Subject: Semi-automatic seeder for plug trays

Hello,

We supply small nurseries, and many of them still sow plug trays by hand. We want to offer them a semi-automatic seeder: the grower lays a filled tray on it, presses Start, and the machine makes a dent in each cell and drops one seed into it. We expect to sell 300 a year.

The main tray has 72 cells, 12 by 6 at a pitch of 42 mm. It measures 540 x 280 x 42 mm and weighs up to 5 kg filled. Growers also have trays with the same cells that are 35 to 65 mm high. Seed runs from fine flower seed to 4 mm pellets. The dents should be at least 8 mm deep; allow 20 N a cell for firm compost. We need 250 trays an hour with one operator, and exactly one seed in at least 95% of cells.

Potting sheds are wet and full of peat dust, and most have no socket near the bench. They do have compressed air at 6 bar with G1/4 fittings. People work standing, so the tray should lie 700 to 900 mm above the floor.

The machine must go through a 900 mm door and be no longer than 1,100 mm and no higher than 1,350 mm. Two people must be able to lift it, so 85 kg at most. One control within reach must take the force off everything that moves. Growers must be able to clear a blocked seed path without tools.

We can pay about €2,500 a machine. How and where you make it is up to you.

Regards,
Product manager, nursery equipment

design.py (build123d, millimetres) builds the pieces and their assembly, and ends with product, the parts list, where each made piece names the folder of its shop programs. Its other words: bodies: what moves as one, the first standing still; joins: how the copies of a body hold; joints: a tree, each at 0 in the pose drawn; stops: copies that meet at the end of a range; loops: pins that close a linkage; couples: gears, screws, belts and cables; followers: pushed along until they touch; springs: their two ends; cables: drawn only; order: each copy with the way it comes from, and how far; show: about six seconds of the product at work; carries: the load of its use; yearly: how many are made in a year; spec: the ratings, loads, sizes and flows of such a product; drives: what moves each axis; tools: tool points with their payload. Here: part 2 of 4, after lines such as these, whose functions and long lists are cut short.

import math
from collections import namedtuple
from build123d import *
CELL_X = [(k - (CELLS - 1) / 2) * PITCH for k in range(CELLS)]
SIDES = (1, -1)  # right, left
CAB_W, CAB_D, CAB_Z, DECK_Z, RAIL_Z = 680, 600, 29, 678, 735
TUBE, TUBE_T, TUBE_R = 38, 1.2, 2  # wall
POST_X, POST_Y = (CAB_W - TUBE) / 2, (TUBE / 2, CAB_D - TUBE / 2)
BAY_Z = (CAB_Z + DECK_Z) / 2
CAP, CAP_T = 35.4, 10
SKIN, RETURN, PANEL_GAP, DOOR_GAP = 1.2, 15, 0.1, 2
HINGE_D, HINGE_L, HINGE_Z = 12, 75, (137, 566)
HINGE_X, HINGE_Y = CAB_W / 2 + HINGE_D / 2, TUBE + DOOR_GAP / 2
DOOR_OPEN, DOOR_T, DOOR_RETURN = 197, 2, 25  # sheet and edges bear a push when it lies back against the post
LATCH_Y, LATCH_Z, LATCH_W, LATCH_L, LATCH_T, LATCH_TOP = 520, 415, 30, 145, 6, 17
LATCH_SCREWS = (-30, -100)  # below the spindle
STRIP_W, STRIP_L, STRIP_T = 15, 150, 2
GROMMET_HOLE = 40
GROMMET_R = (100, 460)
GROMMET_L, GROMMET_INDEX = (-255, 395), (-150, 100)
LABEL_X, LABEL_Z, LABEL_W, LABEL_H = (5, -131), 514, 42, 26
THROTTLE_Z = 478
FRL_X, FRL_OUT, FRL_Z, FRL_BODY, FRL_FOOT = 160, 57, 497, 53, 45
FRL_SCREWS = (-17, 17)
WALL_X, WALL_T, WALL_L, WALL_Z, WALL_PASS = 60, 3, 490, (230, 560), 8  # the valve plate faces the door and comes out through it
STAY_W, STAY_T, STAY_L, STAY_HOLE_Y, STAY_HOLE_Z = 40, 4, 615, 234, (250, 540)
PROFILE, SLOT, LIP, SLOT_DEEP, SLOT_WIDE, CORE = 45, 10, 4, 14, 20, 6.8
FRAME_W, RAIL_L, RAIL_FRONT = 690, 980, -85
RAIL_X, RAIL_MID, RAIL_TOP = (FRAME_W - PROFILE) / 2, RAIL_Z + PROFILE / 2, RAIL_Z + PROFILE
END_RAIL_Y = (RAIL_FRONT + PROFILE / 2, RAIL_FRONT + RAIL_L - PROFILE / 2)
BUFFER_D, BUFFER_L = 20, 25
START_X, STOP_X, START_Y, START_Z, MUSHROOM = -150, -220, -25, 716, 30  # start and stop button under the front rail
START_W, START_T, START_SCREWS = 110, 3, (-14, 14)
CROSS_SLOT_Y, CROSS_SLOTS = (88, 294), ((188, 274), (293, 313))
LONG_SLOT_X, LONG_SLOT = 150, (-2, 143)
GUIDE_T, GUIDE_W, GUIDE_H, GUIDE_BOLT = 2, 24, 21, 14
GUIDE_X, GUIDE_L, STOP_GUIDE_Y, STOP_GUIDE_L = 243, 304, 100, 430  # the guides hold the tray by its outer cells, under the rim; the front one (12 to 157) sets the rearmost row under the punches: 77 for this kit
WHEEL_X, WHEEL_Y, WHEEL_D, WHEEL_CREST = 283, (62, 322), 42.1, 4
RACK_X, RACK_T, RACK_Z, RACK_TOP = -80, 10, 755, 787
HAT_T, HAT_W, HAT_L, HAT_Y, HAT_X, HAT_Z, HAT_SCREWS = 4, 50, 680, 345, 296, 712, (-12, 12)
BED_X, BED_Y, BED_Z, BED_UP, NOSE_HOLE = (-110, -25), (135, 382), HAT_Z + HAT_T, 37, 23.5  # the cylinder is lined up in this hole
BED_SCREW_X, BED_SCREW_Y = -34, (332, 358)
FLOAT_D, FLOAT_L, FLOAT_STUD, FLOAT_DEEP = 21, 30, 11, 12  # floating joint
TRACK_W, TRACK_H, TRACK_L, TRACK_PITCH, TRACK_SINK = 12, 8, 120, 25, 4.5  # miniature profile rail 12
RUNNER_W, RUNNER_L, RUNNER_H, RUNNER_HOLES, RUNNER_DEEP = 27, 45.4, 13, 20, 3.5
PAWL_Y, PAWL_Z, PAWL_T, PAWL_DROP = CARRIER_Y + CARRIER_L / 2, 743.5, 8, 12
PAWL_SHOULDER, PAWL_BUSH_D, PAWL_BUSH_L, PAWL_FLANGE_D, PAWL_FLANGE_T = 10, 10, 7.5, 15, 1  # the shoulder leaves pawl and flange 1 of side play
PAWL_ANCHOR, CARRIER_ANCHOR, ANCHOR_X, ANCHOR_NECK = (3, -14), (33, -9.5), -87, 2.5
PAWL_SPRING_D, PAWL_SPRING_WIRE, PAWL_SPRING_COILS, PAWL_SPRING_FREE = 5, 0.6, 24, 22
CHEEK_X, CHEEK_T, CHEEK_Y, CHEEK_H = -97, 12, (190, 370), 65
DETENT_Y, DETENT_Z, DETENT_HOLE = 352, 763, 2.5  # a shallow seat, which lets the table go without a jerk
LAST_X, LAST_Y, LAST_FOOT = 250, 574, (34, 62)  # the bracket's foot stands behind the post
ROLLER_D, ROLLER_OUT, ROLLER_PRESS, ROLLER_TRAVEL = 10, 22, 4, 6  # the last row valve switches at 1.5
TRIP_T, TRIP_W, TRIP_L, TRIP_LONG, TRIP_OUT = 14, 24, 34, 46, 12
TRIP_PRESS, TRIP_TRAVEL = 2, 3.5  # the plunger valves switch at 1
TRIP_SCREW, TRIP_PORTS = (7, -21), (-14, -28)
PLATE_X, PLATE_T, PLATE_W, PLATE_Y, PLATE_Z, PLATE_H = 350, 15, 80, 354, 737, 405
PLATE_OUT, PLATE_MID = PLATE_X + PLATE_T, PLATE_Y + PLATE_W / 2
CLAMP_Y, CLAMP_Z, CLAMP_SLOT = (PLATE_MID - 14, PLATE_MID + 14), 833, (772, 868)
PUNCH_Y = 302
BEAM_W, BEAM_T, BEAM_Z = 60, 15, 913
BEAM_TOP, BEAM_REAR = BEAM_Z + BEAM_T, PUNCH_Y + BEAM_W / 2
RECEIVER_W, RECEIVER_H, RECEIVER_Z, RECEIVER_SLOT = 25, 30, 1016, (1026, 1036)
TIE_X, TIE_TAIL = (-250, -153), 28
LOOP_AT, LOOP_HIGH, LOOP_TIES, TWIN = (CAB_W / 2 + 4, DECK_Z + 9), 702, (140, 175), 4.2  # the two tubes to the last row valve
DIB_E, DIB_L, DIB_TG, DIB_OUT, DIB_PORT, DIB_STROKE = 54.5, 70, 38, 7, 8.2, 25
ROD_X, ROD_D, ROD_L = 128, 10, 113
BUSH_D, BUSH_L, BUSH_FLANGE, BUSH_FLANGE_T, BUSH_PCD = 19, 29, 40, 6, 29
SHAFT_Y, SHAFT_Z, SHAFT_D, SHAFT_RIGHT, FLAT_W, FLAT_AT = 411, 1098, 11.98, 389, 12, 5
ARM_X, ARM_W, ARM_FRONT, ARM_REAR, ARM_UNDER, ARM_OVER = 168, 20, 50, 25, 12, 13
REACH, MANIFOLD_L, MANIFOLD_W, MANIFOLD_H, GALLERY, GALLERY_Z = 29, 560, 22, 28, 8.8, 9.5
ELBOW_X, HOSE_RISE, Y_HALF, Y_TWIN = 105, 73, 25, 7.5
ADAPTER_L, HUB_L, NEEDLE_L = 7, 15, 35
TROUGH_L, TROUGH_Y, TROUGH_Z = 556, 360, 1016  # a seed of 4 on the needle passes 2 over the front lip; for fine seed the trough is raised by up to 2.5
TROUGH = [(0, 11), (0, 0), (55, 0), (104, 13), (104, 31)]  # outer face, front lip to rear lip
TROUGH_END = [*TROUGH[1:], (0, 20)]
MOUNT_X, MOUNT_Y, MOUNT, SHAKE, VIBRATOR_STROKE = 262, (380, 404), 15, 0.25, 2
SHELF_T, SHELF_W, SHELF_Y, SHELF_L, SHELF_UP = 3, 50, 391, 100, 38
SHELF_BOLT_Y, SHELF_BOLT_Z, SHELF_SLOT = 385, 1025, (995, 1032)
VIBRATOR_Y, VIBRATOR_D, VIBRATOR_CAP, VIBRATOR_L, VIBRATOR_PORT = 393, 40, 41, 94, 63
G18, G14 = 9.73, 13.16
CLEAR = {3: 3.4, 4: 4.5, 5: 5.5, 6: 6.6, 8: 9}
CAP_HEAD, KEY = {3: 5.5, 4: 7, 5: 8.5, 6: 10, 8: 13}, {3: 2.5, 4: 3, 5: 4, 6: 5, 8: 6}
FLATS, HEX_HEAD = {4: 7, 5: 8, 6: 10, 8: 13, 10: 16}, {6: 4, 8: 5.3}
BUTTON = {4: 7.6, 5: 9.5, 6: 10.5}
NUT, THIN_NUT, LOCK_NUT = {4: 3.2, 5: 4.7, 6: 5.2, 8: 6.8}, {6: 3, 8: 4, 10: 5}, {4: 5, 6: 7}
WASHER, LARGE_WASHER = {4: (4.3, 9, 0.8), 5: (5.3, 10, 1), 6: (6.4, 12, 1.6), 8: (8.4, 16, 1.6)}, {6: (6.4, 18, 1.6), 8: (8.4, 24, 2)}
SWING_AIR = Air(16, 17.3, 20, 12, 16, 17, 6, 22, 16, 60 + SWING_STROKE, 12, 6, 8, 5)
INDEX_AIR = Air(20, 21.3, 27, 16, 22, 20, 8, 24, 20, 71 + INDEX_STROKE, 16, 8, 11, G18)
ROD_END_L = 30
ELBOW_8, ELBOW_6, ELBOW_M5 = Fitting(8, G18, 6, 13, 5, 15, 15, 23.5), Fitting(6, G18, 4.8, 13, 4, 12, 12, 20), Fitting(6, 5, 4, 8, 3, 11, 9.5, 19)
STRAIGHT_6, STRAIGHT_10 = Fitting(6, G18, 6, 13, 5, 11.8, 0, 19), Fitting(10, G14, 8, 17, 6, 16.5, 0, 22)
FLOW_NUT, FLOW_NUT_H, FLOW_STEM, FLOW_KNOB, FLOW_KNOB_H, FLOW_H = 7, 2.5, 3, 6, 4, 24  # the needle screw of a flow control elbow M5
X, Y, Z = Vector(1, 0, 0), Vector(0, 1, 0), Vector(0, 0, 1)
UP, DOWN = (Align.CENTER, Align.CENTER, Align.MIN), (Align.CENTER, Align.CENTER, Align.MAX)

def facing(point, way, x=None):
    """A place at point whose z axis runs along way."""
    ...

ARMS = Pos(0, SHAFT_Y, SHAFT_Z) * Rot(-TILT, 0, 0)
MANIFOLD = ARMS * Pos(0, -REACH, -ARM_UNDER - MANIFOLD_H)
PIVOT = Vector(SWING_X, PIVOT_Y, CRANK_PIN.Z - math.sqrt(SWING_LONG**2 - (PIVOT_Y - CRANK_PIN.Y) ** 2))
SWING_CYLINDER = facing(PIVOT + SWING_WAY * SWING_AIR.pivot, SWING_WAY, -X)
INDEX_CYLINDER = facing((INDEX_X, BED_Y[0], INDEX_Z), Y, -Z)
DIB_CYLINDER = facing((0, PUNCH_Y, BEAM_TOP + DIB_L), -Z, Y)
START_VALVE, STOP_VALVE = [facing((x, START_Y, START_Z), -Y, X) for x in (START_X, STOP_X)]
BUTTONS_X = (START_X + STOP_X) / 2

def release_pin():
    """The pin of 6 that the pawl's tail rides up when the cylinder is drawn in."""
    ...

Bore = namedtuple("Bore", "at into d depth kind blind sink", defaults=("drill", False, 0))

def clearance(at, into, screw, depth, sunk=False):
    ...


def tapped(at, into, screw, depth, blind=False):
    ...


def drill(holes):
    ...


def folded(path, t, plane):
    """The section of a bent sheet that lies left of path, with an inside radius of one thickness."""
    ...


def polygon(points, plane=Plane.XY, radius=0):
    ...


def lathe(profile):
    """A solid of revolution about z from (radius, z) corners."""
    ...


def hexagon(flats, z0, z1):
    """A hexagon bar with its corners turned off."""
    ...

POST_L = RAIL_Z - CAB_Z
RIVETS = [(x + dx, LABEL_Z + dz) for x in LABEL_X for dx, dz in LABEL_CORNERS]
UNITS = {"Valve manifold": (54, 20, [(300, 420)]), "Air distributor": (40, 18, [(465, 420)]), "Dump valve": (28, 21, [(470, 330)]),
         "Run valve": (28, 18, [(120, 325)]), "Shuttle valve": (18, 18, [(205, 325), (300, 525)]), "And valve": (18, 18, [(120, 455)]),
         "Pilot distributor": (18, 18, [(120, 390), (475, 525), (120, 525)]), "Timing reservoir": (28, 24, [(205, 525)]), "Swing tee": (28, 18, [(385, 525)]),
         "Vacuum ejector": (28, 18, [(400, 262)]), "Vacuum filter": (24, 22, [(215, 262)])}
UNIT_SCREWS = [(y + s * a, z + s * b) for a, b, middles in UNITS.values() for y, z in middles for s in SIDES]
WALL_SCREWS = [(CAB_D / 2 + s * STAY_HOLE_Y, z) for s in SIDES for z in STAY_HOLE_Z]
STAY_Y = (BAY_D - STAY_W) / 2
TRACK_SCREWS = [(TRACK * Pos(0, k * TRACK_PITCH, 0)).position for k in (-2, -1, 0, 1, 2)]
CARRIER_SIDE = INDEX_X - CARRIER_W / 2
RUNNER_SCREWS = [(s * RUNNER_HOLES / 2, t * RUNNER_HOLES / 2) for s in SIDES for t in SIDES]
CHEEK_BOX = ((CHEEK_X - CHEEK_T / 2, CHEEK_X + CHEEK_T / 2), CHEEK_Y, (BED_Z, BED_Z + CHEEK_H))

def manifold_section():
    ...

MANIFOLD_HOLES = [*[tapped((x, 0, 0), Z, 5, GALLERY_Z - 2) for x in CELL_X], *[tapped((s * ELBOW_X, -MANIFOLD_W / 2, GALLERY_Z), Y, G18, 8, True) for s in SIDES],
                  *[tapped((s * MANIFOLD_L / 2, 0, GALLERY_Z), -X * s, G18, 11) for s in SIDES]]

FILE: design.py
def make_manifold():
    with BuildPart() as manifold:
        with BuildSketch(Plane.YZ):
            add(polygon(manifold_section()))
            with Locations((0, GALLERY_Z)):
                Circle(GALLERY / 2, mode=Mode.SUBTRACT)
        extrude(amount=MANIFOLD_L / 2, both=True)
        drill(MANIFOLD_HOLES)
    return manifold.part


# ---------------------------------------------------------------- Trough
def make_trough():
    with BuildPart() as trough:
        extrude(folded(TROUGH, SKIN, Plane.YZ), amount=TROUGH_L / 2, both=True)
        drill([clearance((s * MOUNT_X, y - TROUGH_Y, 0), Z, 4, SKIN) for s in SIDES for y in MOUNT_Y])
        drill([clearance((0, VIBRATOR_Y - TROUGH_Y, 0), Z, 6, SKIN)])
    return trough.part


def make_trough_end():
    with BuildPart() as end:
        extrude(polygon(TROUGH_END, radius=2), amount=SKIN / 2, both=True)
    return end.part


SHELF_Z = TROUGH_Z - MOUNT


def trough_bracket(s):
    section = [(-SHELF_L, -SHELF_T), (0, -SHELF_T), (0, SHELF_UP)] if s > 0 else [(0, SHELF_UP), (0, -SHELF_T), (SHELF_L, -SHELF_T)]
    with BuildPart() as bracket:
        extrude(folded(section, SHELF_T, Plane.XZ), amount=SHELF_W / 2, both=True)
        drill([clearance((s * (MOUNT_X - PLATE_X), y - SHELF_Y, 0), -Z, 4, SHELF_T) for y in MOUNT_Y])
        drill([clearance((0, SHELF_BOLT_Y - SHELF_Y, SHELF_BOLT_Z - SHELF_Z), -X * s, 6, SHELF_T)])
    return bracket.part


def make_right_trough_bracket():
    return trough_bracket(1)


def make_left_trough_bracket():
    return trough_bracket(-1)


# ---------------------------------------------------------------- Bought fasteners and bearings
def shank(d, length):
    tip = min(0.12 * d, 0.6)
    return [(0, -length), (d / 2 - tip, -length), (d / 2, tip - length)]


def keyed(body, flats, top, depth):
    with BuildPart() as part:
        add(body)
        with BuildSketch(Plane.XY.offset(top)):
            RegularPolygon(flats / 2, 6, major_radius=False)
        extrude(amount=-depth, mode=Mode.SUBTRACT)
    return part.part


def make_cap_screw(d, length):
    r = CAP_HEAD[d] / 2
    return keyed(lathe([*shank(d, length), (d / 2, 0), (r, 0), (r, 0.9 * d), (0.9 * r, d), (0, d)]), KEY[d], d, 0.55 * d)


def make_button_screw(d, length):
    r, k = BUTTON[d] / 2, 0.55 * d
    with BuildPart() as screw:
        with BuildSketch(Plane.XZ):
            with BuildLine():
                Polyline((0.4 * r, k), (0, k), *shank(d, length), (d / 2, 0), (r, 0), (r, 0.15 * k))
                ThreePointArc((r, 0.15 * k), (0.75 * r, 0.68 * k), (0.4 * r, k))
            make_face()
        revolve(axis=Axis.Z)
    return keyed(screw.part, KEY[d] - 1, k, 0.6 * k)


def make_sunk_screw(d, length):
    return keyed(lathe([*shank(d, length), (d / 2, -0.62 * d), (1.12 * d, 0), (0, 0)]), KEY[d] - 1, 0, 0.4 * d)


def make_set_screw(d, length):
    return keyed(lathe([*shank(d, length), (d / 2, 0), (0, 0)]), d / 2, 0, 0.39 * length)


def make_shoulder_screw(d, length, screw, thread_l):
    r, k = 6.5, 5.5
    top = length + k
    return keyed(lathe([*shank(screw, thread_l), (screw / 2, 0), (d / 2 - 0.01, 0), (d / 2 - 0.01, length), (r, length), (r, top - 0.5), (r - 0.5, top), (0, top)]), d / 2, top, 3)


def make_hex_bolt(d, length):
    with BuildPart() as bolt:
        add(hexagon(FLATS[d], 0, HEX_HEAD[d]))
        add(lathe([*shank(d, length), (d / 2, 0), (0, 0)]))
    return bolt.part


def make_carriage_bolt(d, length):
    r, k = 1.25 * d, 4.5
    with BuildPart() as bolt:
        with BuildSketch(Plane.XZ):
            with BuildLine():
                Polyline((0, k), *shank(d, length), (d / 2, 0), (r, 0), (r, 0.6))
                RadiusArc((r, 0.6), (0, k), -1.5 * r)
            make_face()
        revolve(axis=Axis.Z)
        Box(d + 0.1, d + 0.1, 5, align=DOWN)
    return bolt.part


def make_rivet(d, grip):
    head = [(d / 2, 0), (0.875 * d, 0), (0.75 * d, 0.3 * d), (0.4 * d, 0.55 * d), (0, 0.6 * d)]
    return lathe(head + [(r, -grip - z) for r, z in head[::-1]])


def make_nut(d, height=None, flats=None):
    with BuildPart() as nut:
        add(hexagon(flats or FLATS[d], 0, height or NUT[d]))
        Hole(d / 2)
    return nut.part


def make_lock_nut(d):
    with BuildPart() as nut:
        add(hexagon(FLATS[d], 0, NUT[d]))
        add(lathe([(0, NUT[d]), (0.47 * FLATS[d], NUT[d]), (0.4 * FLATS[d], LOCK_NUT[d]), (0, LOCK_NUT[d])]))
        Hole(d / 2)
    return nut.part


def make_flange_nut():
    with BuildPart() as nut:
        add(hexagon(FLATS[6], 0, 6))
        add(lathe([(0, 0), (7.1, 0), (7.1, 1.1), (4.8, 2.2), (0, 2.2)]))
        Hole(3)
    return nut.part


SPRING_PIN_D = 5  # nominal diameter: that of the drilled hole
SPRING_PIN_L = 30  # length
SPRING_PIN_WALL = 1  # wall thickness
SPRING_PIN_CHAMFER = 1  # length of the tapered ends
SPRING_PIN_SLOT = 0.6  # slot width, fitted


def make_spring_pin_pin():
    with BuildPart() as pin:
        with Locations((0, 0, -SPRING_PIN_L / 2)):
            Cylinder(SPRING_PIN_D / 2, SPRING_PIN_L)
            chamfer(pin.edges().filter_by(GeomType.CIRCLE), SPRING_PIN_CHAMFER, 0.5 * SPRING_PIN_WALL)
            Cylinder(SPRING_PIN_D / 2 - SPRING_PIN_WALL, SPRING_PIN_L, mode=Mode.SUBTRACT)
        with Locations((0, -SPRING_PIN_D / 2, -SPRING_PIN_L / 2)):
            Box(SPRING_PIN_SLOT, SPRING_PIN_D, SPRING_PIN_L, mode=Mode.SUBTRACT)
    return pin.part


def make_ring(bore, outside, height):
    return lathe([(bore / 2, 0), (outside / 2, 0), (outside / 2, height), (bore / 2, height)])


def make_dowel(d, length):
    c = 0.1 * d
    return lathe([(0, 0), (d / 2 - c, 0), (d / 2, c), (d / 2, length - c), (d / 2 - c, length), (0, length)])


def make_slot_nut(d):
    """For slot 10; its shoulders bear under the lips on z = 0."""
    side = [(5, -7.5), (7.5, -5), (7.5, 0), (4.85, 0), (4.85, 1.8)]
    with BuildPart() as nut:
        extrude(polygon(side + [(-y, z) for y, z in side[::-1]], Plane.YZ), amount=11, both=True)
        Hole(d / 2)
    return nut.part


def make_manifold_nut():
    side = [(5.7, -5.5), (5.7, 0), (3.1, 0), (3.1, 1.5)]
    with BuildPart() as nut:
        extrude(polygon(side + [(-y, z) for y, z in side[::-1]], Plane.YZ), amount=8, both=True)
        Hole(3)
    return nut.part


def make_pawl_bush():
    bore, r, flange = 4.04, PAWL_BUSH_D / 2 - 0.02, PAWL_FLANGE_D / 2
    return lathe([(bore, PAWL_FLANGE_T), (flange, PAWL_FLANGE_T), (flange, 0), (r, 0), (r, PAWL_FLANGE_T - PAWL_BUSH_L + 0.5), (r - 0.3, PAWL_FLANGE_T - PAWL_BUSH_L), (bore, PAWL_FLANGE_T - PAWL_BUSH_L)])


def make_spring_anchor(groove):
    """A post with an M4 stud and a groove for the spring's hook at that height."""
    neck, low, high = ANCHOR_NECK / 2, groove - PAWL_SPRING_D / 2 - 0.1, groove + PAWL_SPRING_D / 2 + 0.1
    return lathe([*shank(4, 7), (2, 0), (3, 0), (3, low), (neck, low), (neck, high), (2, high), (2, high + 0.6), (0, high + 0.6)])


def make_floating_joint():
    """Takes the piston rod at z = 0; its stud points along z."""
    r = FLOAT_D / 2
    with BuildPart() as joint:
        add(hexagon(13, 0, 8))
        add(lathe([(0, 8), (r - 1, 8), (r, 9), (r, FLOAT_L - 6), (r - 1, FLOAT_L - 5), (4, FLOAT_L - 5), *[(x, FLOAT_L - z) for x, z in shank(8, FLOAT_STUD)[::-1]]]))
        add(hexagon(13, FLOAT_L - 4, FLOAT_L))
        drill([Bore((0, 0, 0), Z, 8, FLOAT_DEEP + 1)])
    return joint.part


def track_section(play):
    half = TRACK_W / 2 + play
    side = [(half, 0), (half, 4 + play), (half - 1, 5 + play), (half - 1, 6 - play), (half, 7 - play), (half, TRACK_H + play)]
    return polygon(side + [(-x, z) for x, z in side[::-1]], Plane.XZ)


def make_index_track():
    with BuildPart() as track:
        extrude(track_section(0), amount=TRACK_L / 2, both=True)
        with Locations((0, 0, TRACK_H)):
            with GridLocations(0, TRACK_PITCH, 1, len(TRACK_SCREWS)):
                CounterBoreHole(1.75, 3, TRACK_SINK)
    return track.part


RUNNER_THREADS = [tapped((x, y, RUNNER_H), -Z, 3, RUNNER_DEEP) for x, y in RUNNER_SCREWS]


def make_index_runner():
    with BuildPart() as runner:
        with Locations((0, 0, 3)):
            Box(RUNNER_W, 32.4, RUNNER_H - 3, align=UP)
            Box(RUNNER_W - 1, RUNNER_L, RUNNER_H - 3.5, align=UP)  # end caps and wipers
        extrude(track_section(0.02), amount=RUNNER_L, both=True, mode=Mode.SUBTRACT)
        drill(RUNNER_THREADS)
    return runner.part


def make_ball_bush():
    with BuildPart() as bush:
        bore, r = ROD_D / 2 + 0.02, BUSH_D / 2
        add(lathe([(bore, 0), (BUSH_FLANGE / 2, 0), (BUSH_FLANGE / 2, BUSH_FLANGE_T), (r, BUSH_FLANGE_T), (r, BUSH_L - 0.4), (r - 0.4, BUSH_L), (bore, BUSH_L)]))
        with PolarLocations(BUSH_PCD / 2, 4, 45):
            Hole(CLEAR[4] / 2)
    return bush.part


def make_rod_end():
    with BuildPart() as body:
        Cylinder(9, 6.75, rotation=(0, 90, 0))
        fillet(body.edges().filter_by(GeomType.CIRCLE), 1)
        with Locations((0, 0, -ROD_END_L)):
            Cylinder(5, ROD_END_L - 7.7, align=UP)
            add(hexagon(11, 0, 5))
            Cylinder(3, 12.5, align=UP, mode=Mode.SUBTRACT)
        Sphere(6.38, mode=Mode.SUBTRACT)
    return body.part


def make_rod_end_ball():
    with BuildPart() as ball:
        Sphere(6.35)
        Box(13, 13, 9, mode=Mode.INTERSECT)
        Hole(3)
    return ball.part


def make_star_knob(d, height, stud):
    """With an M6 stud."""
    with BuildPart() as knob:
        with BuildSketch(Plane.XY.offset(height / 2)) as star:
            Circle(d / 2)
            with PolarLocations(d * 0.56, 7):
                Circle(d * 0.15, mode=Mode.SUBTRACT)
            fillet(star.vertices(), d * 0.06)
        extrude(amount=height / 2)
        fillet(knob.faces().sort_by(Axis.Z)[-1].edges(), d * 0.045)
        add(lathe([*shank(6, stud), (3, 0), (d * 0.18, 0), (d * 0.22, height / 2), (0, height / 2)]))
    return knob.part


def make_buffer():
    return lathe([*shank(6, 12), (3, 0), (BUFFER_D / 2, 0), (BUFFER_D / 2, BUFFER_L - 1), (BUFFER_D / 2 - 1, BUFFER_L), (0, BUFFER_L)])


MOUNT_PLATE, MOUNT_DEEP = 1.5, 4


def make_mount_plate():
    r = MOUNT / 2
    return lathe([(2, 0), (r, 0), (r, MOUNT_PLATE), (3.5, MOUNT_PLATE), (3.5, MOUNT_DEEP), (2, MOUNT_DEEP)])


def make_mount_rubber():
    low = [(0, MOUNT_DEEP + 0.5), (3.5, MOUNT_DEEP + 0.5), (3.5, MOUNT_PLATE), (MOUNT / 2, MOUNT_PLATE)]
    return lathe(low + [(r, MOUNT - z) for r, z in low[::-1]])


BALL_R, PLUNGER_L, PLUNGER_GAP = 2.25, 18, 0.3
BALL_SEATED = math.sqrt(BALL_R**2 - (DETENT_HOLE / 2) ** 2)


def make_ball_plunger():
    return keyed(lathe([(0, PLUNGER_L), (0, 8), (BALL_R + 0.03, 8), (BALL_R + 0.03, 0), (3.3, 0), (4, 0.7), (4, PLUNGER_L)]), 4, PLUNGER_L, 4)


def make_plunger_ball():
    with BuildPart() as ball:
        Sphere(BALL_R)
    return ball.part


DRAG_L, DRAG_NOSE, DRAG_STROKE = 32, 7.5, 5


def make_drag_plunger():
    bore = DRAG_NOSE / 2 + 0.05
    return keyed(lathe([(0, DRAG_L), (0, 20), (bore, 20), (bore, 0), (6.4, 0), (8, 1.6), (8, DRAG_L - 1.6), (6.4, DRAG_L)]), 5, DRAG_L, 5)


def make_drag_pin():
    with BuildPart() as pin:
        Cylinder(DRAG_NOSE / 2, 19, align=UP)
        fillet(pin.edges().sort_by(Axis.Z)[0], 3.15)
    return pin.part


# ---------------------------------------------------------------- Bought cabinet fittings
LEVELLING_FOOT_M = 10  # thread diameter, M
LEVELLING_FOOT_PITCH = 1.5  # thread pitch
LEVELLING_FOOT_STUD = 40  # length of thread above the hexagon
LEVELLING_FOOT_D = 40  # base diameter
LEVELLING_FOOT_H = 24  # height from the floor to the hexagon's top
LEVELLING_FOOT_RIM = 3.6  # height of the base's rim
LEVELLING_FOOT_AF = 13  # hexagon for the spanner, across flats
LEVELLING_FOOT_HEX = 6  # height of the hexagon
LEVELLING_FOOT_BALL = 14  # ball diameter
LEVELLING_FOOT_PAD = 0  # thickness of the rubber pad under the base, 0 for none


def make_levelling_foot_stud():
    ball = LEVELLING_FOOT_PAD + 3 + LEVELLING_FOOT_BALL / 2 - LEVELLING_FOOT_H
    with BuildPart() as stud:
        Cylinder(LEVELLING_FOOT_M / 2, LEVELLING_FOOT_STUD, align=(Align.CENTER, Align.CENTER, Align.MIN))
        chamfer(stud.edges().sort_by(Axis.Z)[-1], LEVELLING_FOOT_PITCH * 0.6)
        with BuildSketch():
            RegularPolygon(LEVELLING_FOOT_AF / 2, 6, major_radius=False)
        extrude(amount=-LEVELLING_FOOT_HEX)
        with Locations((0, 0, ball)):
            Sphere(LEVELLING_FOOT_BALL / 2)
            Cylinder(LEVELLING_FOOT_BALL * 0.29, -LEVELLING_FOOT_HEX - ball, align=(Align.CENTER, Align.CENTER, Align.MIN))
    return stud.part


def make_levelling_foot_base():
    floor = -LEVELLING_FOOT_H
    ball = floor + LEVELLING_FOOT_PAD + 3 + LEVELLING_FOOT_BALL / 2
    top = ball + LEVELLING_FOOT_BALL * 0.24  # the socket closes over the ball and holds it
    with BuildPart() as base:
        with BuildSketch(Plane.XZ):
            with BuildLine():
                Polyline((0, floor + LEVELLING_FOOT_PAD), (LEVELLING_FOOT_D / 2, floor + LEVELLING_FOOT_PAD), (LEVELLING_FOOT_D / 2, floor + LEVELLING_FOOT_PAD + LEVELLING_FOOT_RIM), (LEVELLING_FOOT_BALL * 0.85, top - LEVELLING_FOOT_BALL * 0.2), (LEVELLING_FOOT_BALL * 0.72, top), (0, top), close=True)
            make_face()
        revolve(axis=Axis.Z)
        fillet(base.edges().filter_by(GeomType.CIRCLE).group_by(SortBy.RADIUS)[-1].sort_by(Axis.Z)[-1], LEVELLING_FOOT_RIM * 0.4)
        if LEVELLING_FOOT_PAD:  # the rubber pad, set in a little from the rim
            with Locations((0, 0, floor)):
                Cylinder(LEVELLING_FOOT_D / 2 - 1, LEVELLING_FOOT_PAD, align=(Align.CENTER, Align.CENTER, Align.MIN))
        with Locations((0, 0, ball)):
            Sphere(LEVELLING_FOOT_BALL / 2 + 0.1, mode=Mode.SUBTRACT)
    return base.part


def hinge_half(s):
    """Barrel along z with a flag toward the door (s = 1) or the post (s = -1)."""
    with BuildPart() as half:
        with BuildSketch(Plane.XY.offset(s * 0.02)):
            Circle(HINGE_D / 2)
            with Locations((1 - HINGE_D / 2, s * 8)):
                Rectangle(2, 13)
        extrude(amount=s * HINGE_L / 2)
        if s < 0:
            with Locations((0, 0, -1)):
                Cylinder(3.45, 26, align=UP)
        else:
            Cylinder(3.5, 27, align=UP, mode=Mode.SUBTRACT)
    return half.part


def make_hinge_pin():
    return hinge_half(-1)


def make_hinge_socket():
    return hinge_half(1)


LATCH_THREADS = [tapped((0, y, 0), Z, 4, LATCH_T - 0.5) for y in LATCH_SCREWS]
CAM_BACK, CAM_T = DOOR_RETURN + STRIP_T + 0.6, 2


def make_latch():
    with BuildPart() as latch:
        with BuildSketch():
            with Locations((0, LATCH_TOP - LATCH_L / 2)):
                RectangleRounded(LATCH_W, LATCH_L, 2)
        extrude(amount=LATCH_T)
        chamfer(latch.faces().sort_by(Axis.Z)[-1].edges(), 1)
        Cylinder(9, CAM_BACK - 0.2, align=DOWN)
        with Locations((0, LATCH_TOP - LATCH_L + 18, LATCH_T)):
            Cylinder(8, 3, align=UP)  # the lock's push button
            with Locations((0, 0, 3)):
                Box(1.5, 7, 2, align=DOWN, mode=Mode.SUBTRACT)
        Hole(5.05)
        drill(LATCH_THREADS)
    return latch.part


def make_latch_handle():
    with BuildPart() as handle:
        with BuildSketch(Plane.XY.offset(LATCH_T + 0.1)):
            with Locations((0, -44)):
                SlotOverall(106, 18, rotation=90)
        extrude(amount=4)
        fillet(handle.faces().sort_by(Axis.Z)[-1].edges(), 1.5)
        with Locations((0, 0, -CAM_BACK)):
            Cylinder(5, CAM_BACK + LATCH_T + 0.1, align=UP)
            Box(7, 7, CAM_T - 0.1, align=DOWN)
        drill([tapped((0, 0, -CAM_BACK - CAM_T), Z, 5, 11)])
    return handle.part


def make_latch_cam():
    with BuildPart() as cam:
        with BuildSketch():
            with Locations((13, 0)):
                SlotOverall(44, 18)
            Rectangle(7.05, 7.05, mode=Mode.SUBTRACT)
        extrude(amount=-CAM_T)
    return cam.part


def make_grommet():
    r, low = GROMMET_HOLE / 2, -SKIN
    return lathe([(r - 4, low - 1.5), (r - 3, low - 2.5), (r - 0.5, low - 2.5), (r + 1.5, low), (r, low), (r, 0), (r + 4, 0), (r + 3, 2.5), (r - 3, 2.5), (r - 4, 1.5)])


def make_rail_cap():
    with BuildPart() as cap:
        with BuildSketch():
            RectangleRounded(PROFILE, PROFILE, 2.5)
        extrude(amount=4)
        fillet(cap.faces().sort_by(Axis.Z)[-1].edges(), 1)
        Cylinder(CORE / 2 + 0.04, 10, align=DOWN)
        with GridLocations(PROFILE - 12, PROFILE - 12, 2, 2):
            Box(7.9, 7.9, 6, align=DOWN)
    return cap.part


TIE_TUBES = (BEAM_REAR - 5.5, BEAM_TOP + 3.1)


def make_cable_tie():
    """Round the beam, the two tubes on it and the two under it."""
    y0, y1, y, top = PUNCH_Y - BEAM_W / 2, BEAM_REAR, TIE_TUBES[0], TIE_TUBES[1] + 9.6
    loop = [(y0, BEAM_Z), (y - 5, BEAM_Z - 4.5), (y1, BEAM_Z - 4.5), (y1, top - 3), (y + 2, top), (y - 3, top), (y0, BEAM_TOP)]
    with BuildPart() as tie:
        with BuildSketch(Plane.YZ):
            add(polygon(loop))
            offset(amount=1)
            with Locations((y0 - 2.5, BEAM_Z + 4)):
                Rectangle(5, 6)
            with Locations((y0 - 3, BEAM_Z + 2)):
                Rectangle(1, TIE_TAIL, align=(Align.CENTER, Align.MAX))
            add(polygon(loop), mode=Mode.SUBTRACT)
        extrude(amount=1.8, both=True)
    return tie.part


def make_tube_tie():
    """Round two tubes of 4 that run along z."""
    with BuildPart() as tie:
        with BuildSketch():
            SlotCenterToCenter(TWIN, 5.8)
            SlotCenterToCenter(TWIN, 4, mode=Mode.SUBTRACT)
        extrude(amount=1.8, both=True)
        with Locations((TWIN + 2.5, 0)):
            Box(4.6, 5, 6.2)
    return tie.part


def make_post_tie():
    """A figure of eight round the right rear post and the two tubes beside it."""
    with BuildPart() as tie:
        with BuildSketch():
            RectangleRounded(TUBE + 2.4, TUBE + 2.4, TUBE_R + 1.2)
            RectangleRounded(TUBE, TUBE, TUBE_R, mode=Mode.SUBTRACT)
        extrude(amount=1.8, both=True)
        add(facing((LOOP_AT[0] - POST_X, 0, 0), Y, Z) * make_tube_tie())
    return tie.part


# ---------------------------------------------------------------- Bought air parts
Port = namedtuple("Port", "at way tube long", defaults=(10,))
GRIP = 0.4  # a push-in socket squeezes its hose by this much


def sockets(ports):
    """Built-in push-in connections."""
    for port in ports:
        with Locations(facing(port.at, port.way)):
            Cylinder(port.tube / 2 + 2.5, port.long, align=UP)
        drill([Bore(Vector(port.at) + port.way * port.long, -port.way, port.tube + 0.2, 11)])


def make_round_cylinder(air):
    end = air.eye_r - air.pivot
    cap, barrel, bore, rod = air.cap_d / 2, air.barrel / 2, air.bore / 2, air.rod / 2 + 0.05
    with BuildPart() as body:
        add(lathe([(0, end), (cap - 0.5, end), (cap, end + 0.5), (cap, end + air.cap), (barrel, end + air.cap + 1.5), (barrel, -air.cap - 1.5), (cap, -air.cap), (cap, 0),
                   (air.nose / 2, 0), (air.nose / 2, air.nose_l - 1), (air.nose / 2 - 1, air.nose_l), (rod, air.nose_l), (rod, -air.cap), (bore, -air.cap), (bore, end + air.cap), (0, end + air.cap)]))
        with BuildSketch(Plane.YZ):
            with Locations((0, -air.pivot)):
                Circle(air.eye_r)
                Rectangle(1.5 * air.eye_r, air.eye_r + 1, align=(Align.CENTER, Align.MIN))
                Circle(air.eye_hole / 2 + 0.02, mode=Mode.SUBTRACT)
        extrude(amount=air.eye_w / 2, both=True)
        drill(cylinder_ports(air))
    return body.part


def cylinder_ports(air):
    return [tapped((0, air.cap_d / 2, z), -Y, air.port, 5) for z in (-air.cap / 2, air.eye_r - air.pivot + air.cap / 2)]


def make_piston_rod(air, stroke):
    low, top, r = air.eye_r - air.pivot + air.cap + 0.02, air.out + air.thread_l, air.rod / 2
    high, piston = -air.cap - stroke - 0.02, air.bore / 2 - 0.05
    return lathe([(0, low), (piston, low), (piston, high), (r, high), (r, top - 0.6), (r - 0.6, top), (0, top)])


DIB_PORTS = [tapped((0, -DIB_E / 2, z), Y, G18, 7.5) for z in (DIB_PORT, DIB_L - DIB_PORT)]


def make_compact_cylinder():
    with BuildPart() as body:
        with BuildSketch():
            RectangleRounded(DIB_E, DIB_E, 5)
            for angle in (0, 90, 180):  # sensor grooves
                with Locations(*[Rot(0, 0, angle) * Pos(DIB_E / 2, s * 10) for s in SIDES]):
                    Rectangle(7, 5, mode=Mode.SUBTRACT)
            with GridLocations(DIB_TG, DIB_TG, 2, 2):
                Circle(2.6, mode=Mode.SUBTRACT)
        extrude(amount=DIB_L)
        drill([Bore((0, 0, 0), Z, 40, 1), Bore((0, 0, 2 * DIB_PORT), Z, 40, DIB_L - 4 * DIB_PORT), Bore((0, 0, DIB_L), -Z, 12.1, 2 * DIB_PORT), *DIB_PORTS])
    return body.part


def make_compact_rod():
    low, high, top = 2 * DIB_PORT + 0.02, DIB_L - 2 * DIB_PORT - DIB_STROKE - 0.02, DIB_L + DIB_OUT
    with BuildPart() as rod:
        add(lathe([(0, low), (19.95, low), (19.95, high), (6, high), (6, top), (4, top), (4, top - 14), (0, top - 14)]))
        with Locations(*[(s * 10, 0, top) for s in SIDES]):
            Box(10, 12, DIB_OUT - 1, align=DOWN, mode=Mode.SUBTRACT)
    return rod.part


def fitting_mouth(fitting):
    return Port((0, 0, fitting.axis), X, fitting.tube, fitting.reach) if fitting.axis else Port((0, 0, 0), Z, fitting.tube, fitting.reach)


def make_fitting(fitting):
    """Straight or elbow; the thread points down from z = 0."""
    mouth = fitting_mouth(fitting)
    with BuildPart() as body:
        add(hexagon(fitting.flats, 0, fitting.hex_h))
        add(lathe([*shank(fitting.thread, fitting.thread_l), (fitting.thread / 2, 0), (0, 0)]))
        if fitting.axis:
            with Locations((0, 0, fitting.hex_h)):
                Cylinder(fitting.body / 2, fitting.axis - fitting.hex_h + fitting.body / 2, align=UP)
            fillet(body.edges().sort_by(Axis.Z)[-1], 0.3 * fitting.body)
        with Locations(facing(mouth.at, mouth.way)):
            Cylinder(fitting.body / 2 - 0.2, fitting.reach - 2.5, align=UP)
        drill([Bore((0, 0, -fitting.thread_l), Z, 0.5 * fitting.thread, fitting.thread_l + (fitting.axis + 1.5 if fitting.axis else 8)),
               Bore(Vector(mouth.at) + mouth.way * fitting.reach, -mouth.way, fitting.tube - GRIP, fitting.reach - 1)])
        add(collar_place(Pos(), fitting) * make_release_collar(fitting.tube), mode=Mode.SUBTRACT)
    return body.part


def make_flow_control(fitting):
    """An elbow that lets air in freely and meters it out; its needle screw has a lock nut."""
    top, stem, knob = fitting.axis + fitting.body / 2, FLOW_STEM / 2, FLOW_KNOB / 2
    with BuildPart() as body:
        add(make_fitting(fitting))
        add(hexagon(FLOW_NUT, top, top + FLOW_NUT_H))
        add(lathe([(0, top), (stem, top), (stem, FLOW_H - FLOW_KNOB_H), (knob, FLOW_H - FLOW_KNOB_H), (knob, FLOW_H), (0, FLOW_H)]))
    return body.part


def make_release_collar(tube):
    """Its barbed sleeve is caught in the fitting."""
    return lathe([(tube / 2 + r, z) for r, z in ((0, -3), (0.7, -3), (1.2, -1.8), (0.7, -1.8), (0.7, 0), (2.2, 0), (2.2, 2.1), (1.8, 2.5), (0, 2.5))])


def collar_place(place, fitting):
    mouth = fitting_mouth(fitting)
    return place * facing(Vector(mouth.at) + mouth.way * (fitting.reach - 2.5), mouth.way)


SIDE_PORTS = [Port((TRIP_W / 2, 0, z), X, 4, 7) for z in TRIP_PORTS]
END_PORTS = [Port((s * 6, 0, -TRIP_LONG), -Z, 4, 4) for s in SIDES]
END_COLLARS = [facing(Vector(port.at) + port.way * port.long, port.way) for port in END_PORTS]


def make_trip_valve(length, ports, collars=(), travel=TRIP_TRAVEL):
    with BuildPart() as valve:
        with BuildSketch():
            RectangleRounded(TRIP_W, TRIP_T, 1.5)
        extrude(amount=-length)
        Cylinder(5, 4, align=UP)
        sockets(ports)
        drill([Bore((0, 0, 4), -Z, 6.1, 12 + travel), *[clearance((s * TRIP_SCREW[0], TRIP_T / 2, TRIP_SCREW[1]), -Y, 4, TRIP_T) for s in SIDES]])
        for place in collars:
            add(place * make_release_collar(4), mode=Mode.SUBTRACT)
    return valve.part


def make_trip_plunger():
    with BuildPart() as plunger:
        with Locations((0, 0, TRIP_OUT)):
            Cylinder(3, TRIP_OUT + 7.5, align=DOWN)
        fillet(plunger.edges().sort_by(Axis.Z)[-1], 2.8)
    return plunger.part


def make_roller_plunger():
    axle = ROLLER_OUT - ROLLER_D / 2
    with BuildPart() as plunger:
        with Locations((0, 0, axle - 6)):
            Cylinder(3, axle + 1.5, align=DOWN)
            Box(6, 9, 8, align=UP)
        with Locations((0, 0, axle)):
            Cylinder(ROLLER_D / 2, 5, rotation=(90, 0, 0))
    return plunger.part


def top_ports(z, *tubes):
    """A row of ports, 15 apart, on the face that looks at the door."""
    return [Port((15 * (k - (len(tubes) - 1) / 2), 0, z), Z, d) for k, d in enumerate(tubes)]


VALVE_STATIONS = (-37.5, -12.5, 12.5, 37.5)  # index, swing, dibbler, vacuum
VALVE_PORTS = [Port((0, 11, 27), Z, 6), Port((0, -11, 27), Z, 6), Port((0, 35, 14), Y, 4)]  # A, B, pilot
UNIT_PORTS = {"Valve manifold": [Port((60, 0, 14), X, 8)],
              "Air distributor": top_ports(24, 4, 4, 4, 6, 8, 8),
              "Dump valve": top_ports(30, 4, 4, 8, 8),  # pilot, tapping of the inlet, out, in
              "Run valve": top_ports(24, 4, 4, 4),  # pilot, out, in
              **{name: top_ports(24, 4, 4, 4) for name in ("Shuttle valve", "And valve", "Pilot distributor")},  # in, out, in
              "Swing tee": top_ports(24, 4, 4, 6, 6),
              "Timing reservoir": [Port((s * 22, 0, 35), Z, 4) for s in SIDES],  # out, in
              "Vacuum ejector": [Port((15, 0, 26), Z, 6), Port((-15, 0, 26), Z, 6), Port((-35, 0, 17), -X, 8)],
              "Vacuum filter": [Port((s * 30, 0, 17), X * s, 8) for s in SIDES]}
LUG_T, MANIFOLD_T, VALVE_H, VALVE_SCREW = 5, 24, 27, 24
STATION_HOLES = [tapped((x, s * VALVE_SCREW, MANIFOLD_T), -Z, 4, 10) for x in VALVE_STATIONS for s in SIDES]


def setting_screws(points):
    with Locations(*points):
        Cylinder(2.5, 10, align=UP)

def make_air_unit(name, size, barrel=False, silencers=(), holes=(), screws=()):
    """A block or barrel along x on a foot with two screw holes."""
    a, b, _ = UNITS[name]
    with BuildPart() as unit:
        with BuildSketch():
            RectangleRounded(size[0], 2 * b + 12, 3)
        extrude(amount=LUG_T)
        if barrel:
            with Locations((0, 0, size[2])):
                Cylinder(size[1] / 2, size[0], rotation=(0, 90, 0))
        else:
            Box(*size, align=UP)
        sockets(UNIT_PORTS[name])
        if screws:
            setting_screws(screws)
        for at, way in silencers:
            with Locations(facing(at, way)):
                Cone(6.5, 4.5, 22, align=UP)
        drill([clearance((s * a, s * b, 0), Z, 4, LUG_T) for s in SIDES])
        drill([*[Bore((s * a, s * b, LUG_T), Z, 8, 40) for s in SIDES], *holes])
    return unit.part


def make_pilot_valve(throttled=False):
    with BuildPart() as valve:
        Box(18, 70, VALVE_H, align=UP)
        chamfer(valve.edges().filter_by(Axis.Y).group_by(Axis.Z)[-1], 1.5)
        sockets(VALVE_PORTS)
        if throttled:
            setting_screws([(0, s * 31.5, VALVE_H) for s in SIDES])
        drill([clearance((0, s * VALVE_SCREW, 0), Z, 4, VALVE_H) for s in SIDES])
    return valve.part


PANEL_PORTS = {d: [Port((s * 8, 0, -26), -Z, d) for s in SIDES] for d in (4, 6)}


def panel_valve(tube, neck):
    """A valve behind a panel, held by a bush of M12 x 1."""
    with BuildPart() as valve:
        with BuildSketch():
            RectangleRounded(30, 18, 3)
        extrude(amount=-26)
        add(lathe([(0, 0), (6, 0), (6, 9), *neck]))
        sockets(PANEL_PORTS[tube])
    return valve.part


def make_throttle():
    return panel_valve(6, [(2.5, 9), (2.5, 14), (5, 14), (5, 21), (4, 22), (0, 22)])


def make_button_valve():
    return panel_valve(4, [(3.05, 9), (3.05, 0.5), (0, 0.5)])


def push_button(d, rim, dome):
    foot, cap = 0.7 + TRIP_TRAVEL, 9.2 + TRIP_TRAVEL
    with BuildPart() as button:
        add(lathe([(0, foot), (3, foot), (3, cap), (d / 2, cap), (d / 2, cap + rim + dome), (0, cap + rim + dome)]))
        fillet(button.edges().sort_by(Axis.Z)[-1], dome)
    return button.part


def make_start_button():
    return push_button(10, 4, 1)


def make_stop_button():
    return push_button(MUSHROOM, 3, 7)


FRL_THREADS = [*[tapped((0, s * FRL_BODY / 2, 0), -Y * s, G14, 10) for s in SIDES], tapped((FRL_BODY / 2, 0, 0), -X, G18, 8),
               tapped((0, 0, FRL_BODY / 2 + 2), -Z, 28, 11), tapped((0, 0, -FRL_BODY / 2), Z, 48, 9)]  # air, gauge, bonnet, bowl


def make_regulator():
    half = FRL_BODY / 2
    with BuildPart() as body:
        Box(FRL_BODY, FRL_BODY, FRL_BODY)
        chamfer(body.edges().filter_by(Axis.Z), 5)
        extrude(folded([(-FRL_OUT, FRL_FOOT + 10), (-FRL_OUT, half), (half - 5, half)], 2, Plane.YZ), amount=half - 2, both=True)  # its wall bracket
        drill([*FRL_THREADS, Bore((0, -half, 0), Y, 7, FRL_BODY), *[clearance((x, -FRL_OUT, FRL_FOOT), Y, 5, 2) for x in FRL_SCREWS]])
    return body.part


def make_regulator_knob():
    with BuildPart() as knob:
        add(lathe([(0, -10), (14, -10), (14, 0), (21, 0), (21, 8), (19, 8), (18, 44), (15, 47), (0, 47)]))
        with Locations((0, 0, 14)):
            with PolarLocations(19.5, 12):
                Cylinder(2.2, 40, align=UP, mode=Mode.SUBTRACT)
    return knob.part


def make_filter_bowl():
    with BuildPart() as bowl:
        add(lathe([(0, -112), (5, -112), (5, -102), (8, -102), (8, -98), (17, -97), (23, -90), (24.5, -14), (26, -13), (26, 0), (24, 0), (24, 8), (21, 8), (20, -88), (0, -92)]))
        with BuildSketch(Plane(origin=(0, 0, -52), z_dir=X + Y, x_dir=Z).offset(22.5)):
            SlotOverall(56, 9)  # sight window
        extrude(amount=5, mode=Mode.SUBTRACT)
    return bowl.part


def make_gauge():
    with BuildPart() as gauge:
        with BuildSketch():
            RectangleRounded(38, 38, 4)
        extrude(amount=8)
        Cylinder(G18 / 2, 7, align=DOWN)
        with Locations((0, 0, 8)):
            Box(26, 26, 2, align=DOWN, mode=Mode.SUBTRACT)
    return gauge.part


def make_gauge_face():
    with BuildPart() as face:
        Box(26, 26, 1.5, align=UP)
    return face.part


NIPPLE_L = FRL_OUT - FRL_BODY / 2
BULKHEAD_PORT = Port((0, 0, -10), -Z, 8, 12)


def make_bulkhead():
    with BuildPart() as nipple:
        add(hexagon(19, 0, NIPPLE_L))
        add(lathe([(0, -10), (7, -10), (7, 0), (G14 / 2, 1), (G14 / 2, NIPPLE_L + 8), (0, NIPPLE_L + 8)]))
        sockets([BULKHEAD_PORT])
        Hole(3)
    return nipple.part


def make_vibrator_cap():
    r = VIBRATOR_D / 2
    return lathe([(3, 0), (r - 1, 0), (r, -1), (r, -VIBRATOR_CAP), (14, -VIBRATOR_CAP), (14, 11 - VIBRATOR_CAP), (10, 11 - VIBRATOR_CAP), (10, -16), (0, -16), (0, -11), (3, -11)])


VIBRATOR_THREAD = tapped((0, VIBRATOR_D / 2 - 1, -VIBRATOR_PORT), -Y, G18, 7)


def make_vibrator_body():
    r, top, low = VIBRATOR_D / 2, -VIBRATOR_CAP, -VIBRATOR_L
    with BuildPart() as body:
        add(hexagon(VIBRATOR_D - 2, -VIBRATOR_PORT - 9, top))
        add(lathe([(0, low - 20), (3, low - 20), (5.5, low - 7), (7, low - 7), (7, low), (r - 4, low), (r - 2, low + 2), (r - 2, top - 1), (14, top - 1), (14, top + 10), (0, top + 10)]))  # with its silencer
        drill([Bore((0, 0, top + 10), -Z, 20, 50), VIBRATOR_THREAD])
    return body.part


def make_vibrator_piston():
    low, high = VIBRATOR_STROKE - 81, -16 - VIBRATOR_STROKE
    return lathe([(0, low), (9.95, low), (9.95, high), (0, high)])


def make_plug():
    with BuildPart() as plug:
        add(hexagon(13, 1.2, 6))
        add(lathe([*shank(G18, 8), (G18 / 2, 0), (7, 0), (7, 1.2), (0, 1.2)]))
    return plug.part


def make_needle_adapter():
    """M5 to a male Luer taper of 6%, pointing along z."""
    with BuildPart() as adapter:
        add(lathe([*shank(5, 4.5), (2.5, 0), (5.5, 0), (5.5, 2.5), (2.6, 2.5), (2.6, ADAPTER_L), (2.2, ADAPTER_L), (2, ADAPTER_L + 6.67), (0, ADAPTER_L + 6.67)]))
        Hole(1)
    return adapter.part


def make_needle_hub():
    return lathe([(2.2, 0), (3.9, 0), (3.9, 1), (3.2, 1), (3, 9), (3.6, 9), (3.6, 11), (2.2, 12), (1.8, HUB_L), (0.6, HUB_L), (0.6, 10), (1.9, 10)])


def make_cannula():
    return lathe([(0.3, 10), (0.6, 10), (0.6, NEEDLE_L - ADAPTER_L), (0.3, NEEDLE_L - ADAPTER_L)])


Y_PORTS = [Port((0, 0, 0), X, 8, Y_HALF), *[Port((0, 0, s * Y_TWIN), -X, 8, Y_HALF) for s in SIDES]]


def make_y_connector():
    with BuildPart() as fork:
        with BuildSketch(Plane.YZ):
            SlotOverall(2 * Y_TWIN + 15, 15, rotation=90)
        extrude(amount=6, both=True)
        fillet(fork.faces().sort_by(Axis.X)[-1].edges(), 4)
        for port in Y_PORTS:
            with Locations(facing(port.at, port.way)):
                Cylinder(7, Y_HALF - 3, align=UP)
                Cylinder(6, Y_HALF, align=UP)
        drill([Bore(Vector(p.at) + p.way * Y_HALF, -p.way, 8 - GRIP, Y_HALF + 1) for p in Y_PORTS])
    return fork.part


def hose(path, d, bore):
    with BuildPart() as part:
        with BuildSketch(Plane(origin=path @ 0, z_dir=path % 0)):
            Circle(d / 2)
            Circle(bore / 2, mode=Mode.SUBTRACT)
        sweep(path=path)
    return part.part


ELBOW_TOP = -ARM_UNDER - MANIFOLD_H + GALLERY_Z + ELBOW_8.reach
HOSES = ARMS * Pos(0, -REACH - MANIFOLD_W / 2 - ELBOW_8.axis, 0)


def branch_hose(s, rise):
    bend = rise - ELBOW_TOP - 4
    with BuildLine(Plane.XZ) as path:
        Line((s * ELBOW_X, ELBOW_TOP - 14), (s * ELBOW_X, rise - bend))
        Bezier((s * ELBOW_X, rise - bend), (s * ELBOW_X, rise - 0.45 * bend), (s * (Y_HALF + 0.55 * (ELBOW_X - Y_HALF)), rise), (s * (Y_HALF + 2), rise))
        Line((s * (Y_HALF + 2), rise), (s * (Y_HALF - 14), rise))
    return hose(path.wire(), 8, 5)


def make_right_branch():
    return branch_hose(1, HOSE_RISE)


def make_left_branch():
    return branch_hose(-1, HOSE_RISE - Y_TWIN)


INLET = Vector(FRL_X, CAB_D + FRL_OUT + FRL_BODY / 2 + STRAIGHT_10.reach, FRL_Z)
HAND_VALVE, HAND_WAY, HAND_L = Vector(218, 709, 124), Vector(4, -3, 1.5).normalized(), 74
COUPLING, COUPLING_WAY = Vector(18, 859, 369), Vector(-4, 3, -3).normalized()
INLET_LOOP = [(148, 740, 468), (124, 756, 405), (106, 772, 319), (104, 778, 235), (122, 770, 155)]
SUPPLY_LOOP = [(274, 666, 200), (278, 663, 286), (260, 677, 367), (210, 716, 429), (142, 775, 440), (76, 816, 412)]


def supply_hose(start, start_way, points, end, end_way):
    with BuildLine() as path:
        Line(start - start_way * 14, start + start_way * 2)
        Spline(start + start_way * 2, *points, end - end_way * 2, tangents=(start_way, end_way), tangent_scalars=(1, 1))
        Line(end - end_way * 2, end + end_way * 14)
    return hose(path.wire(), 10, 6.5)


def make_inlet_hose():
    return supply_hose(INLET, Y, INLET_LOOP, HAND_VALVE - HAND_WAY * (HAND_L / 2), HAND_WAY)


def make_supply_hose():
    return supply_hose(HAND_VALVE + HAND_WAY * (HAND_L / 2), HAND_WAY, SUPPLY_LOOP, COUPLING, COUPLING_WAY)


def make_hand_valve():
    half = HAND_L / 2
    side = [(10, half), (10, half - 2), (7.5, half - 2), (7.5, half - 4), (9.5, half - 4), (9.5, 16)]
    with BuildPart() as valve:
        add(lathe([(0, half), *side, *[(r, -z) for r, z in side[::-1]], (0, -half)]))
        Box(40, 20, 34)
        with Locations(*[(-8, s * 10, 0) for s in SIDES]):
            Box(16, 5, 28, mode=Mode.SUBTRACT)
        with Locations(facing((-20, 0, 0), -X)):
            add(lathe([(0, 0), (9, 0), (9, 7), (3.5, 7), (3.5, 18), (0, 18)]))
        drill([Bore((0, 0, s * half), -Z * s, 10 - GRIP, 15) for s in SIDES] + [Bore((0, 0, half), -Z, 6.5, HAND_L)] + [Bore((14, 10, s * 12), -Y, 4, 20) for s in SIDES])
    return valve.part


def make_coupling():
    with BuildPart() as plug:
        add(lathe([(0, 0), (7, 0), (8.5, 2), (8.5, 20), (7, 20), (7, 44), (4.5, 46), (4.5, 51), (6.5, 52), (6.5, 56), (5.5, 57), (5.5, 68), (0, 68)]))
        add(hexagon(17, 28, 38))
        drill([Bore((0, 0, 0), Z, 10 - GRIP, 15), Bore((0, 0, 0), Z, 6.5, 68)])
    return plug.part


# ---------------------------------------------------------------- Where each copy stands
POSTS = [(s * POST_X, y) for s in SIDES for y in POST_Y]
LEVELS = (CAB_Z + TUBE / 2, DECK_Z - TUBE / 2)
WHEELS = [(s * WHEEL_X, y) for s in SIDES for y in WHEEL_Y]
GUIDE_BOLTS = [(s * (GUIDE_X + GUIDE_BOLT), y) for s in SIDES for y in CROSS_SLOT_Y] + [(s * LONG_SLOT_X, STOP_GUIDE_Y - GUIDE_BOLT) for s in SIDES]
MOUNTS = [(s * MOUNT_X, y) for s in SIDES for y in MOUNT_Y]
BUFFERS = [(Vector(0, y + s * PROFILE / 2, RAIL_MID), Y * s) for y, s in zip(END_RAIL_Y, SIDES)]
HAT_NUTS = [(s * RAIL_X, HAT_Y + y) for s in SIDES for y in HAT_SCREWS] + [(RAIL_X, LAST_Y + sum(LAST_FOOT) / 2)]
LATCH = facing((CAB_W / 2, LATCH_Y, LATCH_Z), X, Y)
FRL = Pos(FRL_X, CAB_D + FRL_OUT, FRL_Z)
VIBRATOR = Pos(0, VIBRATOR_Y, TROUGH_Z)
ON_WALL = {name: [facing((WALL_X + WALL_T, y, z), X, Y) for y, z in middles] for name, (_, _, middles) in UNITS.items()}
VALVES = [ON_WALL["Valve manifold"][0] * Pos(x, 0, MANIFOLD_T) for x in VALVE_STATIONS]
THROTTLES = [facing((x, CAB_D - SKIN, THROTTLE_Z), Y, X) for x in LABEL_X]
BULKHEAD = facing((FRL_X, CAB_D, FRL_Z), Y, X)
INLET_FITTING = FRL * facing((0, FRL_BODY / 2, 0), Y)
DIB_FITTINGS = [DIB_CYLINDER * facing(port.at, -Y) for port in DIB_PORTS]
SWING_ELBOWS = [SWING_CYLINDER * facing(port.at, Y, -Z) for port in cylinder_ports(SWING_AIR)]
INDEX_ELBOWS = [INDEX_CYLINDER * facing(port.at, Y, X) for port in cylinder_ports(INDEX_AIR)]
VACUUM_ELBOWS = [MANIFOLD * facing((s * ELBOW_X, -MANIFOLD_W / 2, GALLERY_Z), -Y, Z) for s in SIDES]
VIBRATOR_ELBOW = VIBRATOR * facing(VIBRATOR_THREAD.at, Y, -X)
Y_CONNECTOR = HOSES * Pos(0, 0, HOSE_RISE)
NEEDLES = [MANIFOLD * facing((x, 0, 0), -Z) for x in CELL_X]
COLLARS = [facing((s * PLATE_OUT, SHAFT_Y, SHAFT_Z), X * s, -Y) for s in SIDES]
PIVOT_STUD = facing((-PLATE_OUT, PIVOT.Y, PIVOT.Z), -X, Z)
PAWL_X = CARRIER_SIDE - (PAWL_SHOULDER + PAWL_FLANGE_T + PAWL_T) / 2
PAWL = facing((PAWL_X, PAWL_Y, PAWL_Z), X, Y) * Rot(0, 0, -PAWL_DROP)
RACK_SIDE = RACK_X - RACK_T / 2
BAR_BOLTS = {"beam": (PUNCH_Y - BEAM_W / 2, BEAM_Z + BEAM_T / 2), "receiver": (PLATE_Y - RECEIVER_W, RECEIVER_SLOT[0])}


def down(x, y, z):
    return facing((x, y, z), -Z)


def sideways(x, rows):
    """Pairs of places that face outward at x, for each (y, z)."""
    return [facing((s * x, y, z), X * s, Y) for s in SIDES for y, z in rows]


def inward(x, rows):
    return [place * Rot(180, 0, 0) for place in sideways(x, rows)]


AT = {
    "Post": [Pos(x, y, CAB_Z + POST_L / 2) for x, y in POSTS],
    "Post cap": [Location((x, y, RAIL_Z - CAP_T), (0, 0, 0 if x > 0 else 180)) for x, y in POSTS],
    "Foot cap": [Pos(x, y, CAB_Z) for x, y in POSTS],
    "Cross tube": [facing((0, y, z), X, Y) for y in POST_Y for z in LEVELS],
    "Side tube": [facing((s * POST_X, CAB_D / 2, z), Y, -X) for s in SIDES for z in LEVELS],
    "Plate stay": [facing((WALL_X - STAY_T / 2, CAB_D / 2 + s * STAY_Y, BAY_Z), X * s, Y * s) for s in SIDES],
    "Valve plate": [facing((WALL_X, 0, 0), X, Y)],
    "Plate washer": [facing((WALL_X + WALL_T, y, z), X) for y, z in WALL_SCREWS],
    "Plate screw": [facing((WALL_X + WALL_T + LARGE_WASHER[6][2], y, z), X) for y, z in WALL_SCREWS],
    "Front panel": [facing((0, 0, BAY_Z), Y, X)],
    "Rear panel": [facing((0, CAB_D, BAY_Z), -Y, X)],
    "Side panel": [facing((-CAB_W / 2, CAB_D / 2, BAY_Z), X, Y)],
    "Floor panel": [Pos(0, CAB_D / 2, CAB_Z)],
    "Deck": [facing((0, CAB_D / 2, DECK_Z), -Z, X)],
    "Door": [facing((CAB_W / 2, CAB_D / 2, BAY_Z), -X, -Y)],
    "Door stop": [facing((CAB_W / 2 - DOOR_RETURN - STRIP_T, CAB_D - TUBE - STRIP_W / 2, LATCH_Z), X, Y)],
    "Hinge pin": [Pos(HINGE_X, HINGE_Y, z) for z in HINGE_Z],
    "Hinge socket": [Pos(HINGE_X, HINGE_Y, z) for z in HINGE_Z],
    "Latch": [LATCH],
    "Latch handle": [LATCH],
    "Latch cam": [LATCH * Pos(0, 0, -CAM_BACK)],
    "Cam screw": [LATCH * down(0, 0, -CAM_BACK - CAM_T)],
    "Latch screw": [LATCH * down(0, y, -DOOR_T) for y in LATCH_SCREWS],
    **{name: [Pos(x, y, LEVELLING_FOOT_H) for x, y in POSTS] for name in ("Foot stud", "Foot nut", "Foot base")},
    "Grommet": [Pos(x, y, DECK_Z) for x, y in (GROMMET_R, GROMMET_L, GROMMET_INDEX)],
    "Label": [facing((x, CAB_D, LABEL_Z), Y, X) for x in LABEL_X],
    "Label rivet": [facing((x, CAB_D + SKIN, z), Y) for x, z in RIVETS],
    **ON_WALL,
    "Pilot valve": VALVES[3:],
    "Dibbler valve": VALVES[2:3],
    "Index valve": VALVES[:1],
    "Swing valve": VALVES[1:2],
    "Valve screw": [place * Pos(0, s * VALVE_SCREW, VALVE_H) for place in VALVES for s in SIDES],
    "Unit screw": [facing((WALL_X + WALL_T + LUG_T, y, z), X) for y, z in UNIT_SCREWS],
    "Throttle": THROTTLES,
    "Throttle nut": [place * Pos(0, 0, SKIN) for place in THROTTLES],
    "Regulator": [FRL],
    "Regulator knob": [FRL * Pos(0, 0, FRL_BODY / 2 + 2)],
    "Filter bowl": [FRL * Pos(0, 0, -FRL_BODY / 2)],
    "Gauge": [FRL * facing((FRL_BODY / 2, 0, 0), X, Y)],
    "Gauge face": [FRL * facing((FRL_BODY / 2 + 6, 0, 0), X, Y)],
    "Bulkhead": [BULKHEAD],
    "Bulkhead nut": [BULKHEAD * down(0, 0, -SKIN)],
    "Regulator screw": [facing((FRL_X + x, CAB_D - SKIN, FRL_Z + FRL_FOOT), -Y) for x in FRL_SCREWS],
    "Regulator nut": [facing((FRL_X + x, CAB_D + 2, FRL_Z + FRL_FOOT), Y) for x in FRL_SCREWS],
    "Inlet fitting": [INLET_FITTING],
    "Inlet collar": [collar_place(INLET_FITTING, STRAIGHT_10)],
    "Inlet hose": [Pos()],
    "Hand valve": [facing(HAND_VALVE, HAND_WAY, HAND_WAY.cross(Vector(-3, -4, 5)).cross(HAND_WAY))],
    "Supply hose": [Pos()],
    "Coupling": [facing(COUPLING, COUPLING_WAY)],
    "Right rail": [facing((RAIL_X, RAIL_FRONT + RAIL_L / 2, RAIL_MID), Y, X)],
    "Left rail": [facing((-RAIL_X, RAIL_FRONT + RAIL_L / 2, RAIL_MID), Y, -X)],
    "End rail": [facing((0, y, RAIL_MID), X, Y) for y in END_RAIL_Y],
    "Corner screw": sideways(FRAME_W / 2 - SLOT_DEEP, [(y, RAIL_MID) for y in END_RAIL_Y]),
    "Rail screw": [Pos(s * RAIL_X, y, RAIL_TOP - SLOT_DEEP) for s in SIDES for y in POST_Y],
    "Rail cap": [facing((s * RAIL_X, RAIL_FRONT, RAIL_MID), -Y, X) for s in SIDES],
    "Slot nut": sideways(FRAME_W / 2 - LIP, [(y, RAIL_MID) for y in CLAMP_Y]) + [facing((x, y, RAIL_Z + LIP), -Z, Y) for x, y in HAT_NUTS],
    "Buffer nut": [facing(p - way * LIP, way, X) for p, way in BUFFERS],
    "Buffer": [facing(p, way) for p, way in BUFFERS],
    "Start slot nut": [facing((BUTTONS_X + x, END_RAIL_Y[0], RAIL_Z + LIP), -Z, X) for x in START_SCREWS],
    "Start bracket": [Pos(BUTTONS_X, 0, 0)],
    "Start bracket screw": [down(BUTTONS_X + x, END_RAIL_Y[0], RAIL_Z - START_T) for x in START_SCREWS],
    "Start valve": [START_VALVE],
    "Start button": [START_VALVE],
    "Start valve nut": [START_VALVE * Pos(0, 0, START_T)],
    "Stop valve": [STOP_VALVE],
    "Stop button": [STOP_VALVE],
    "Stop valve nut": [STOP_VALVE * Pos(0, 0, START_T)],
    "Index beam": [Pos(0, HAT_Y, 0)],
    "Index beam screw": [down(x, y, RAIL_Z - HAT_T) for x, y in HAT_NUTS[:-1]],
    "Index bed": [Pos()],
    "Bed screw": [down(BED_SCREW_X, y, HAT_Z - HAT_T) for y in BED_SCREW_Y] + [down(CHEEK_X, PAWL_Y, HAT_Z)],
    "Bed nut": [Pos(BED_SCREW_X, y, BED_Z) for y in BED_SCREW_Y],
    "Index cheek": [Pos()],
    "Cheek screw": [down(CHEEK_X, y, HAT_Z - HAT_T) for y in BED_SCREW_Y],
    "Release pin": [facing((CHEEK_BOX[0][0] + 3, *release_pin()), X)],
    "Detent": [facing((RACK_SIDE - PLUNGER_GAP, DETENT_Y, DETENT_Z), -X)],
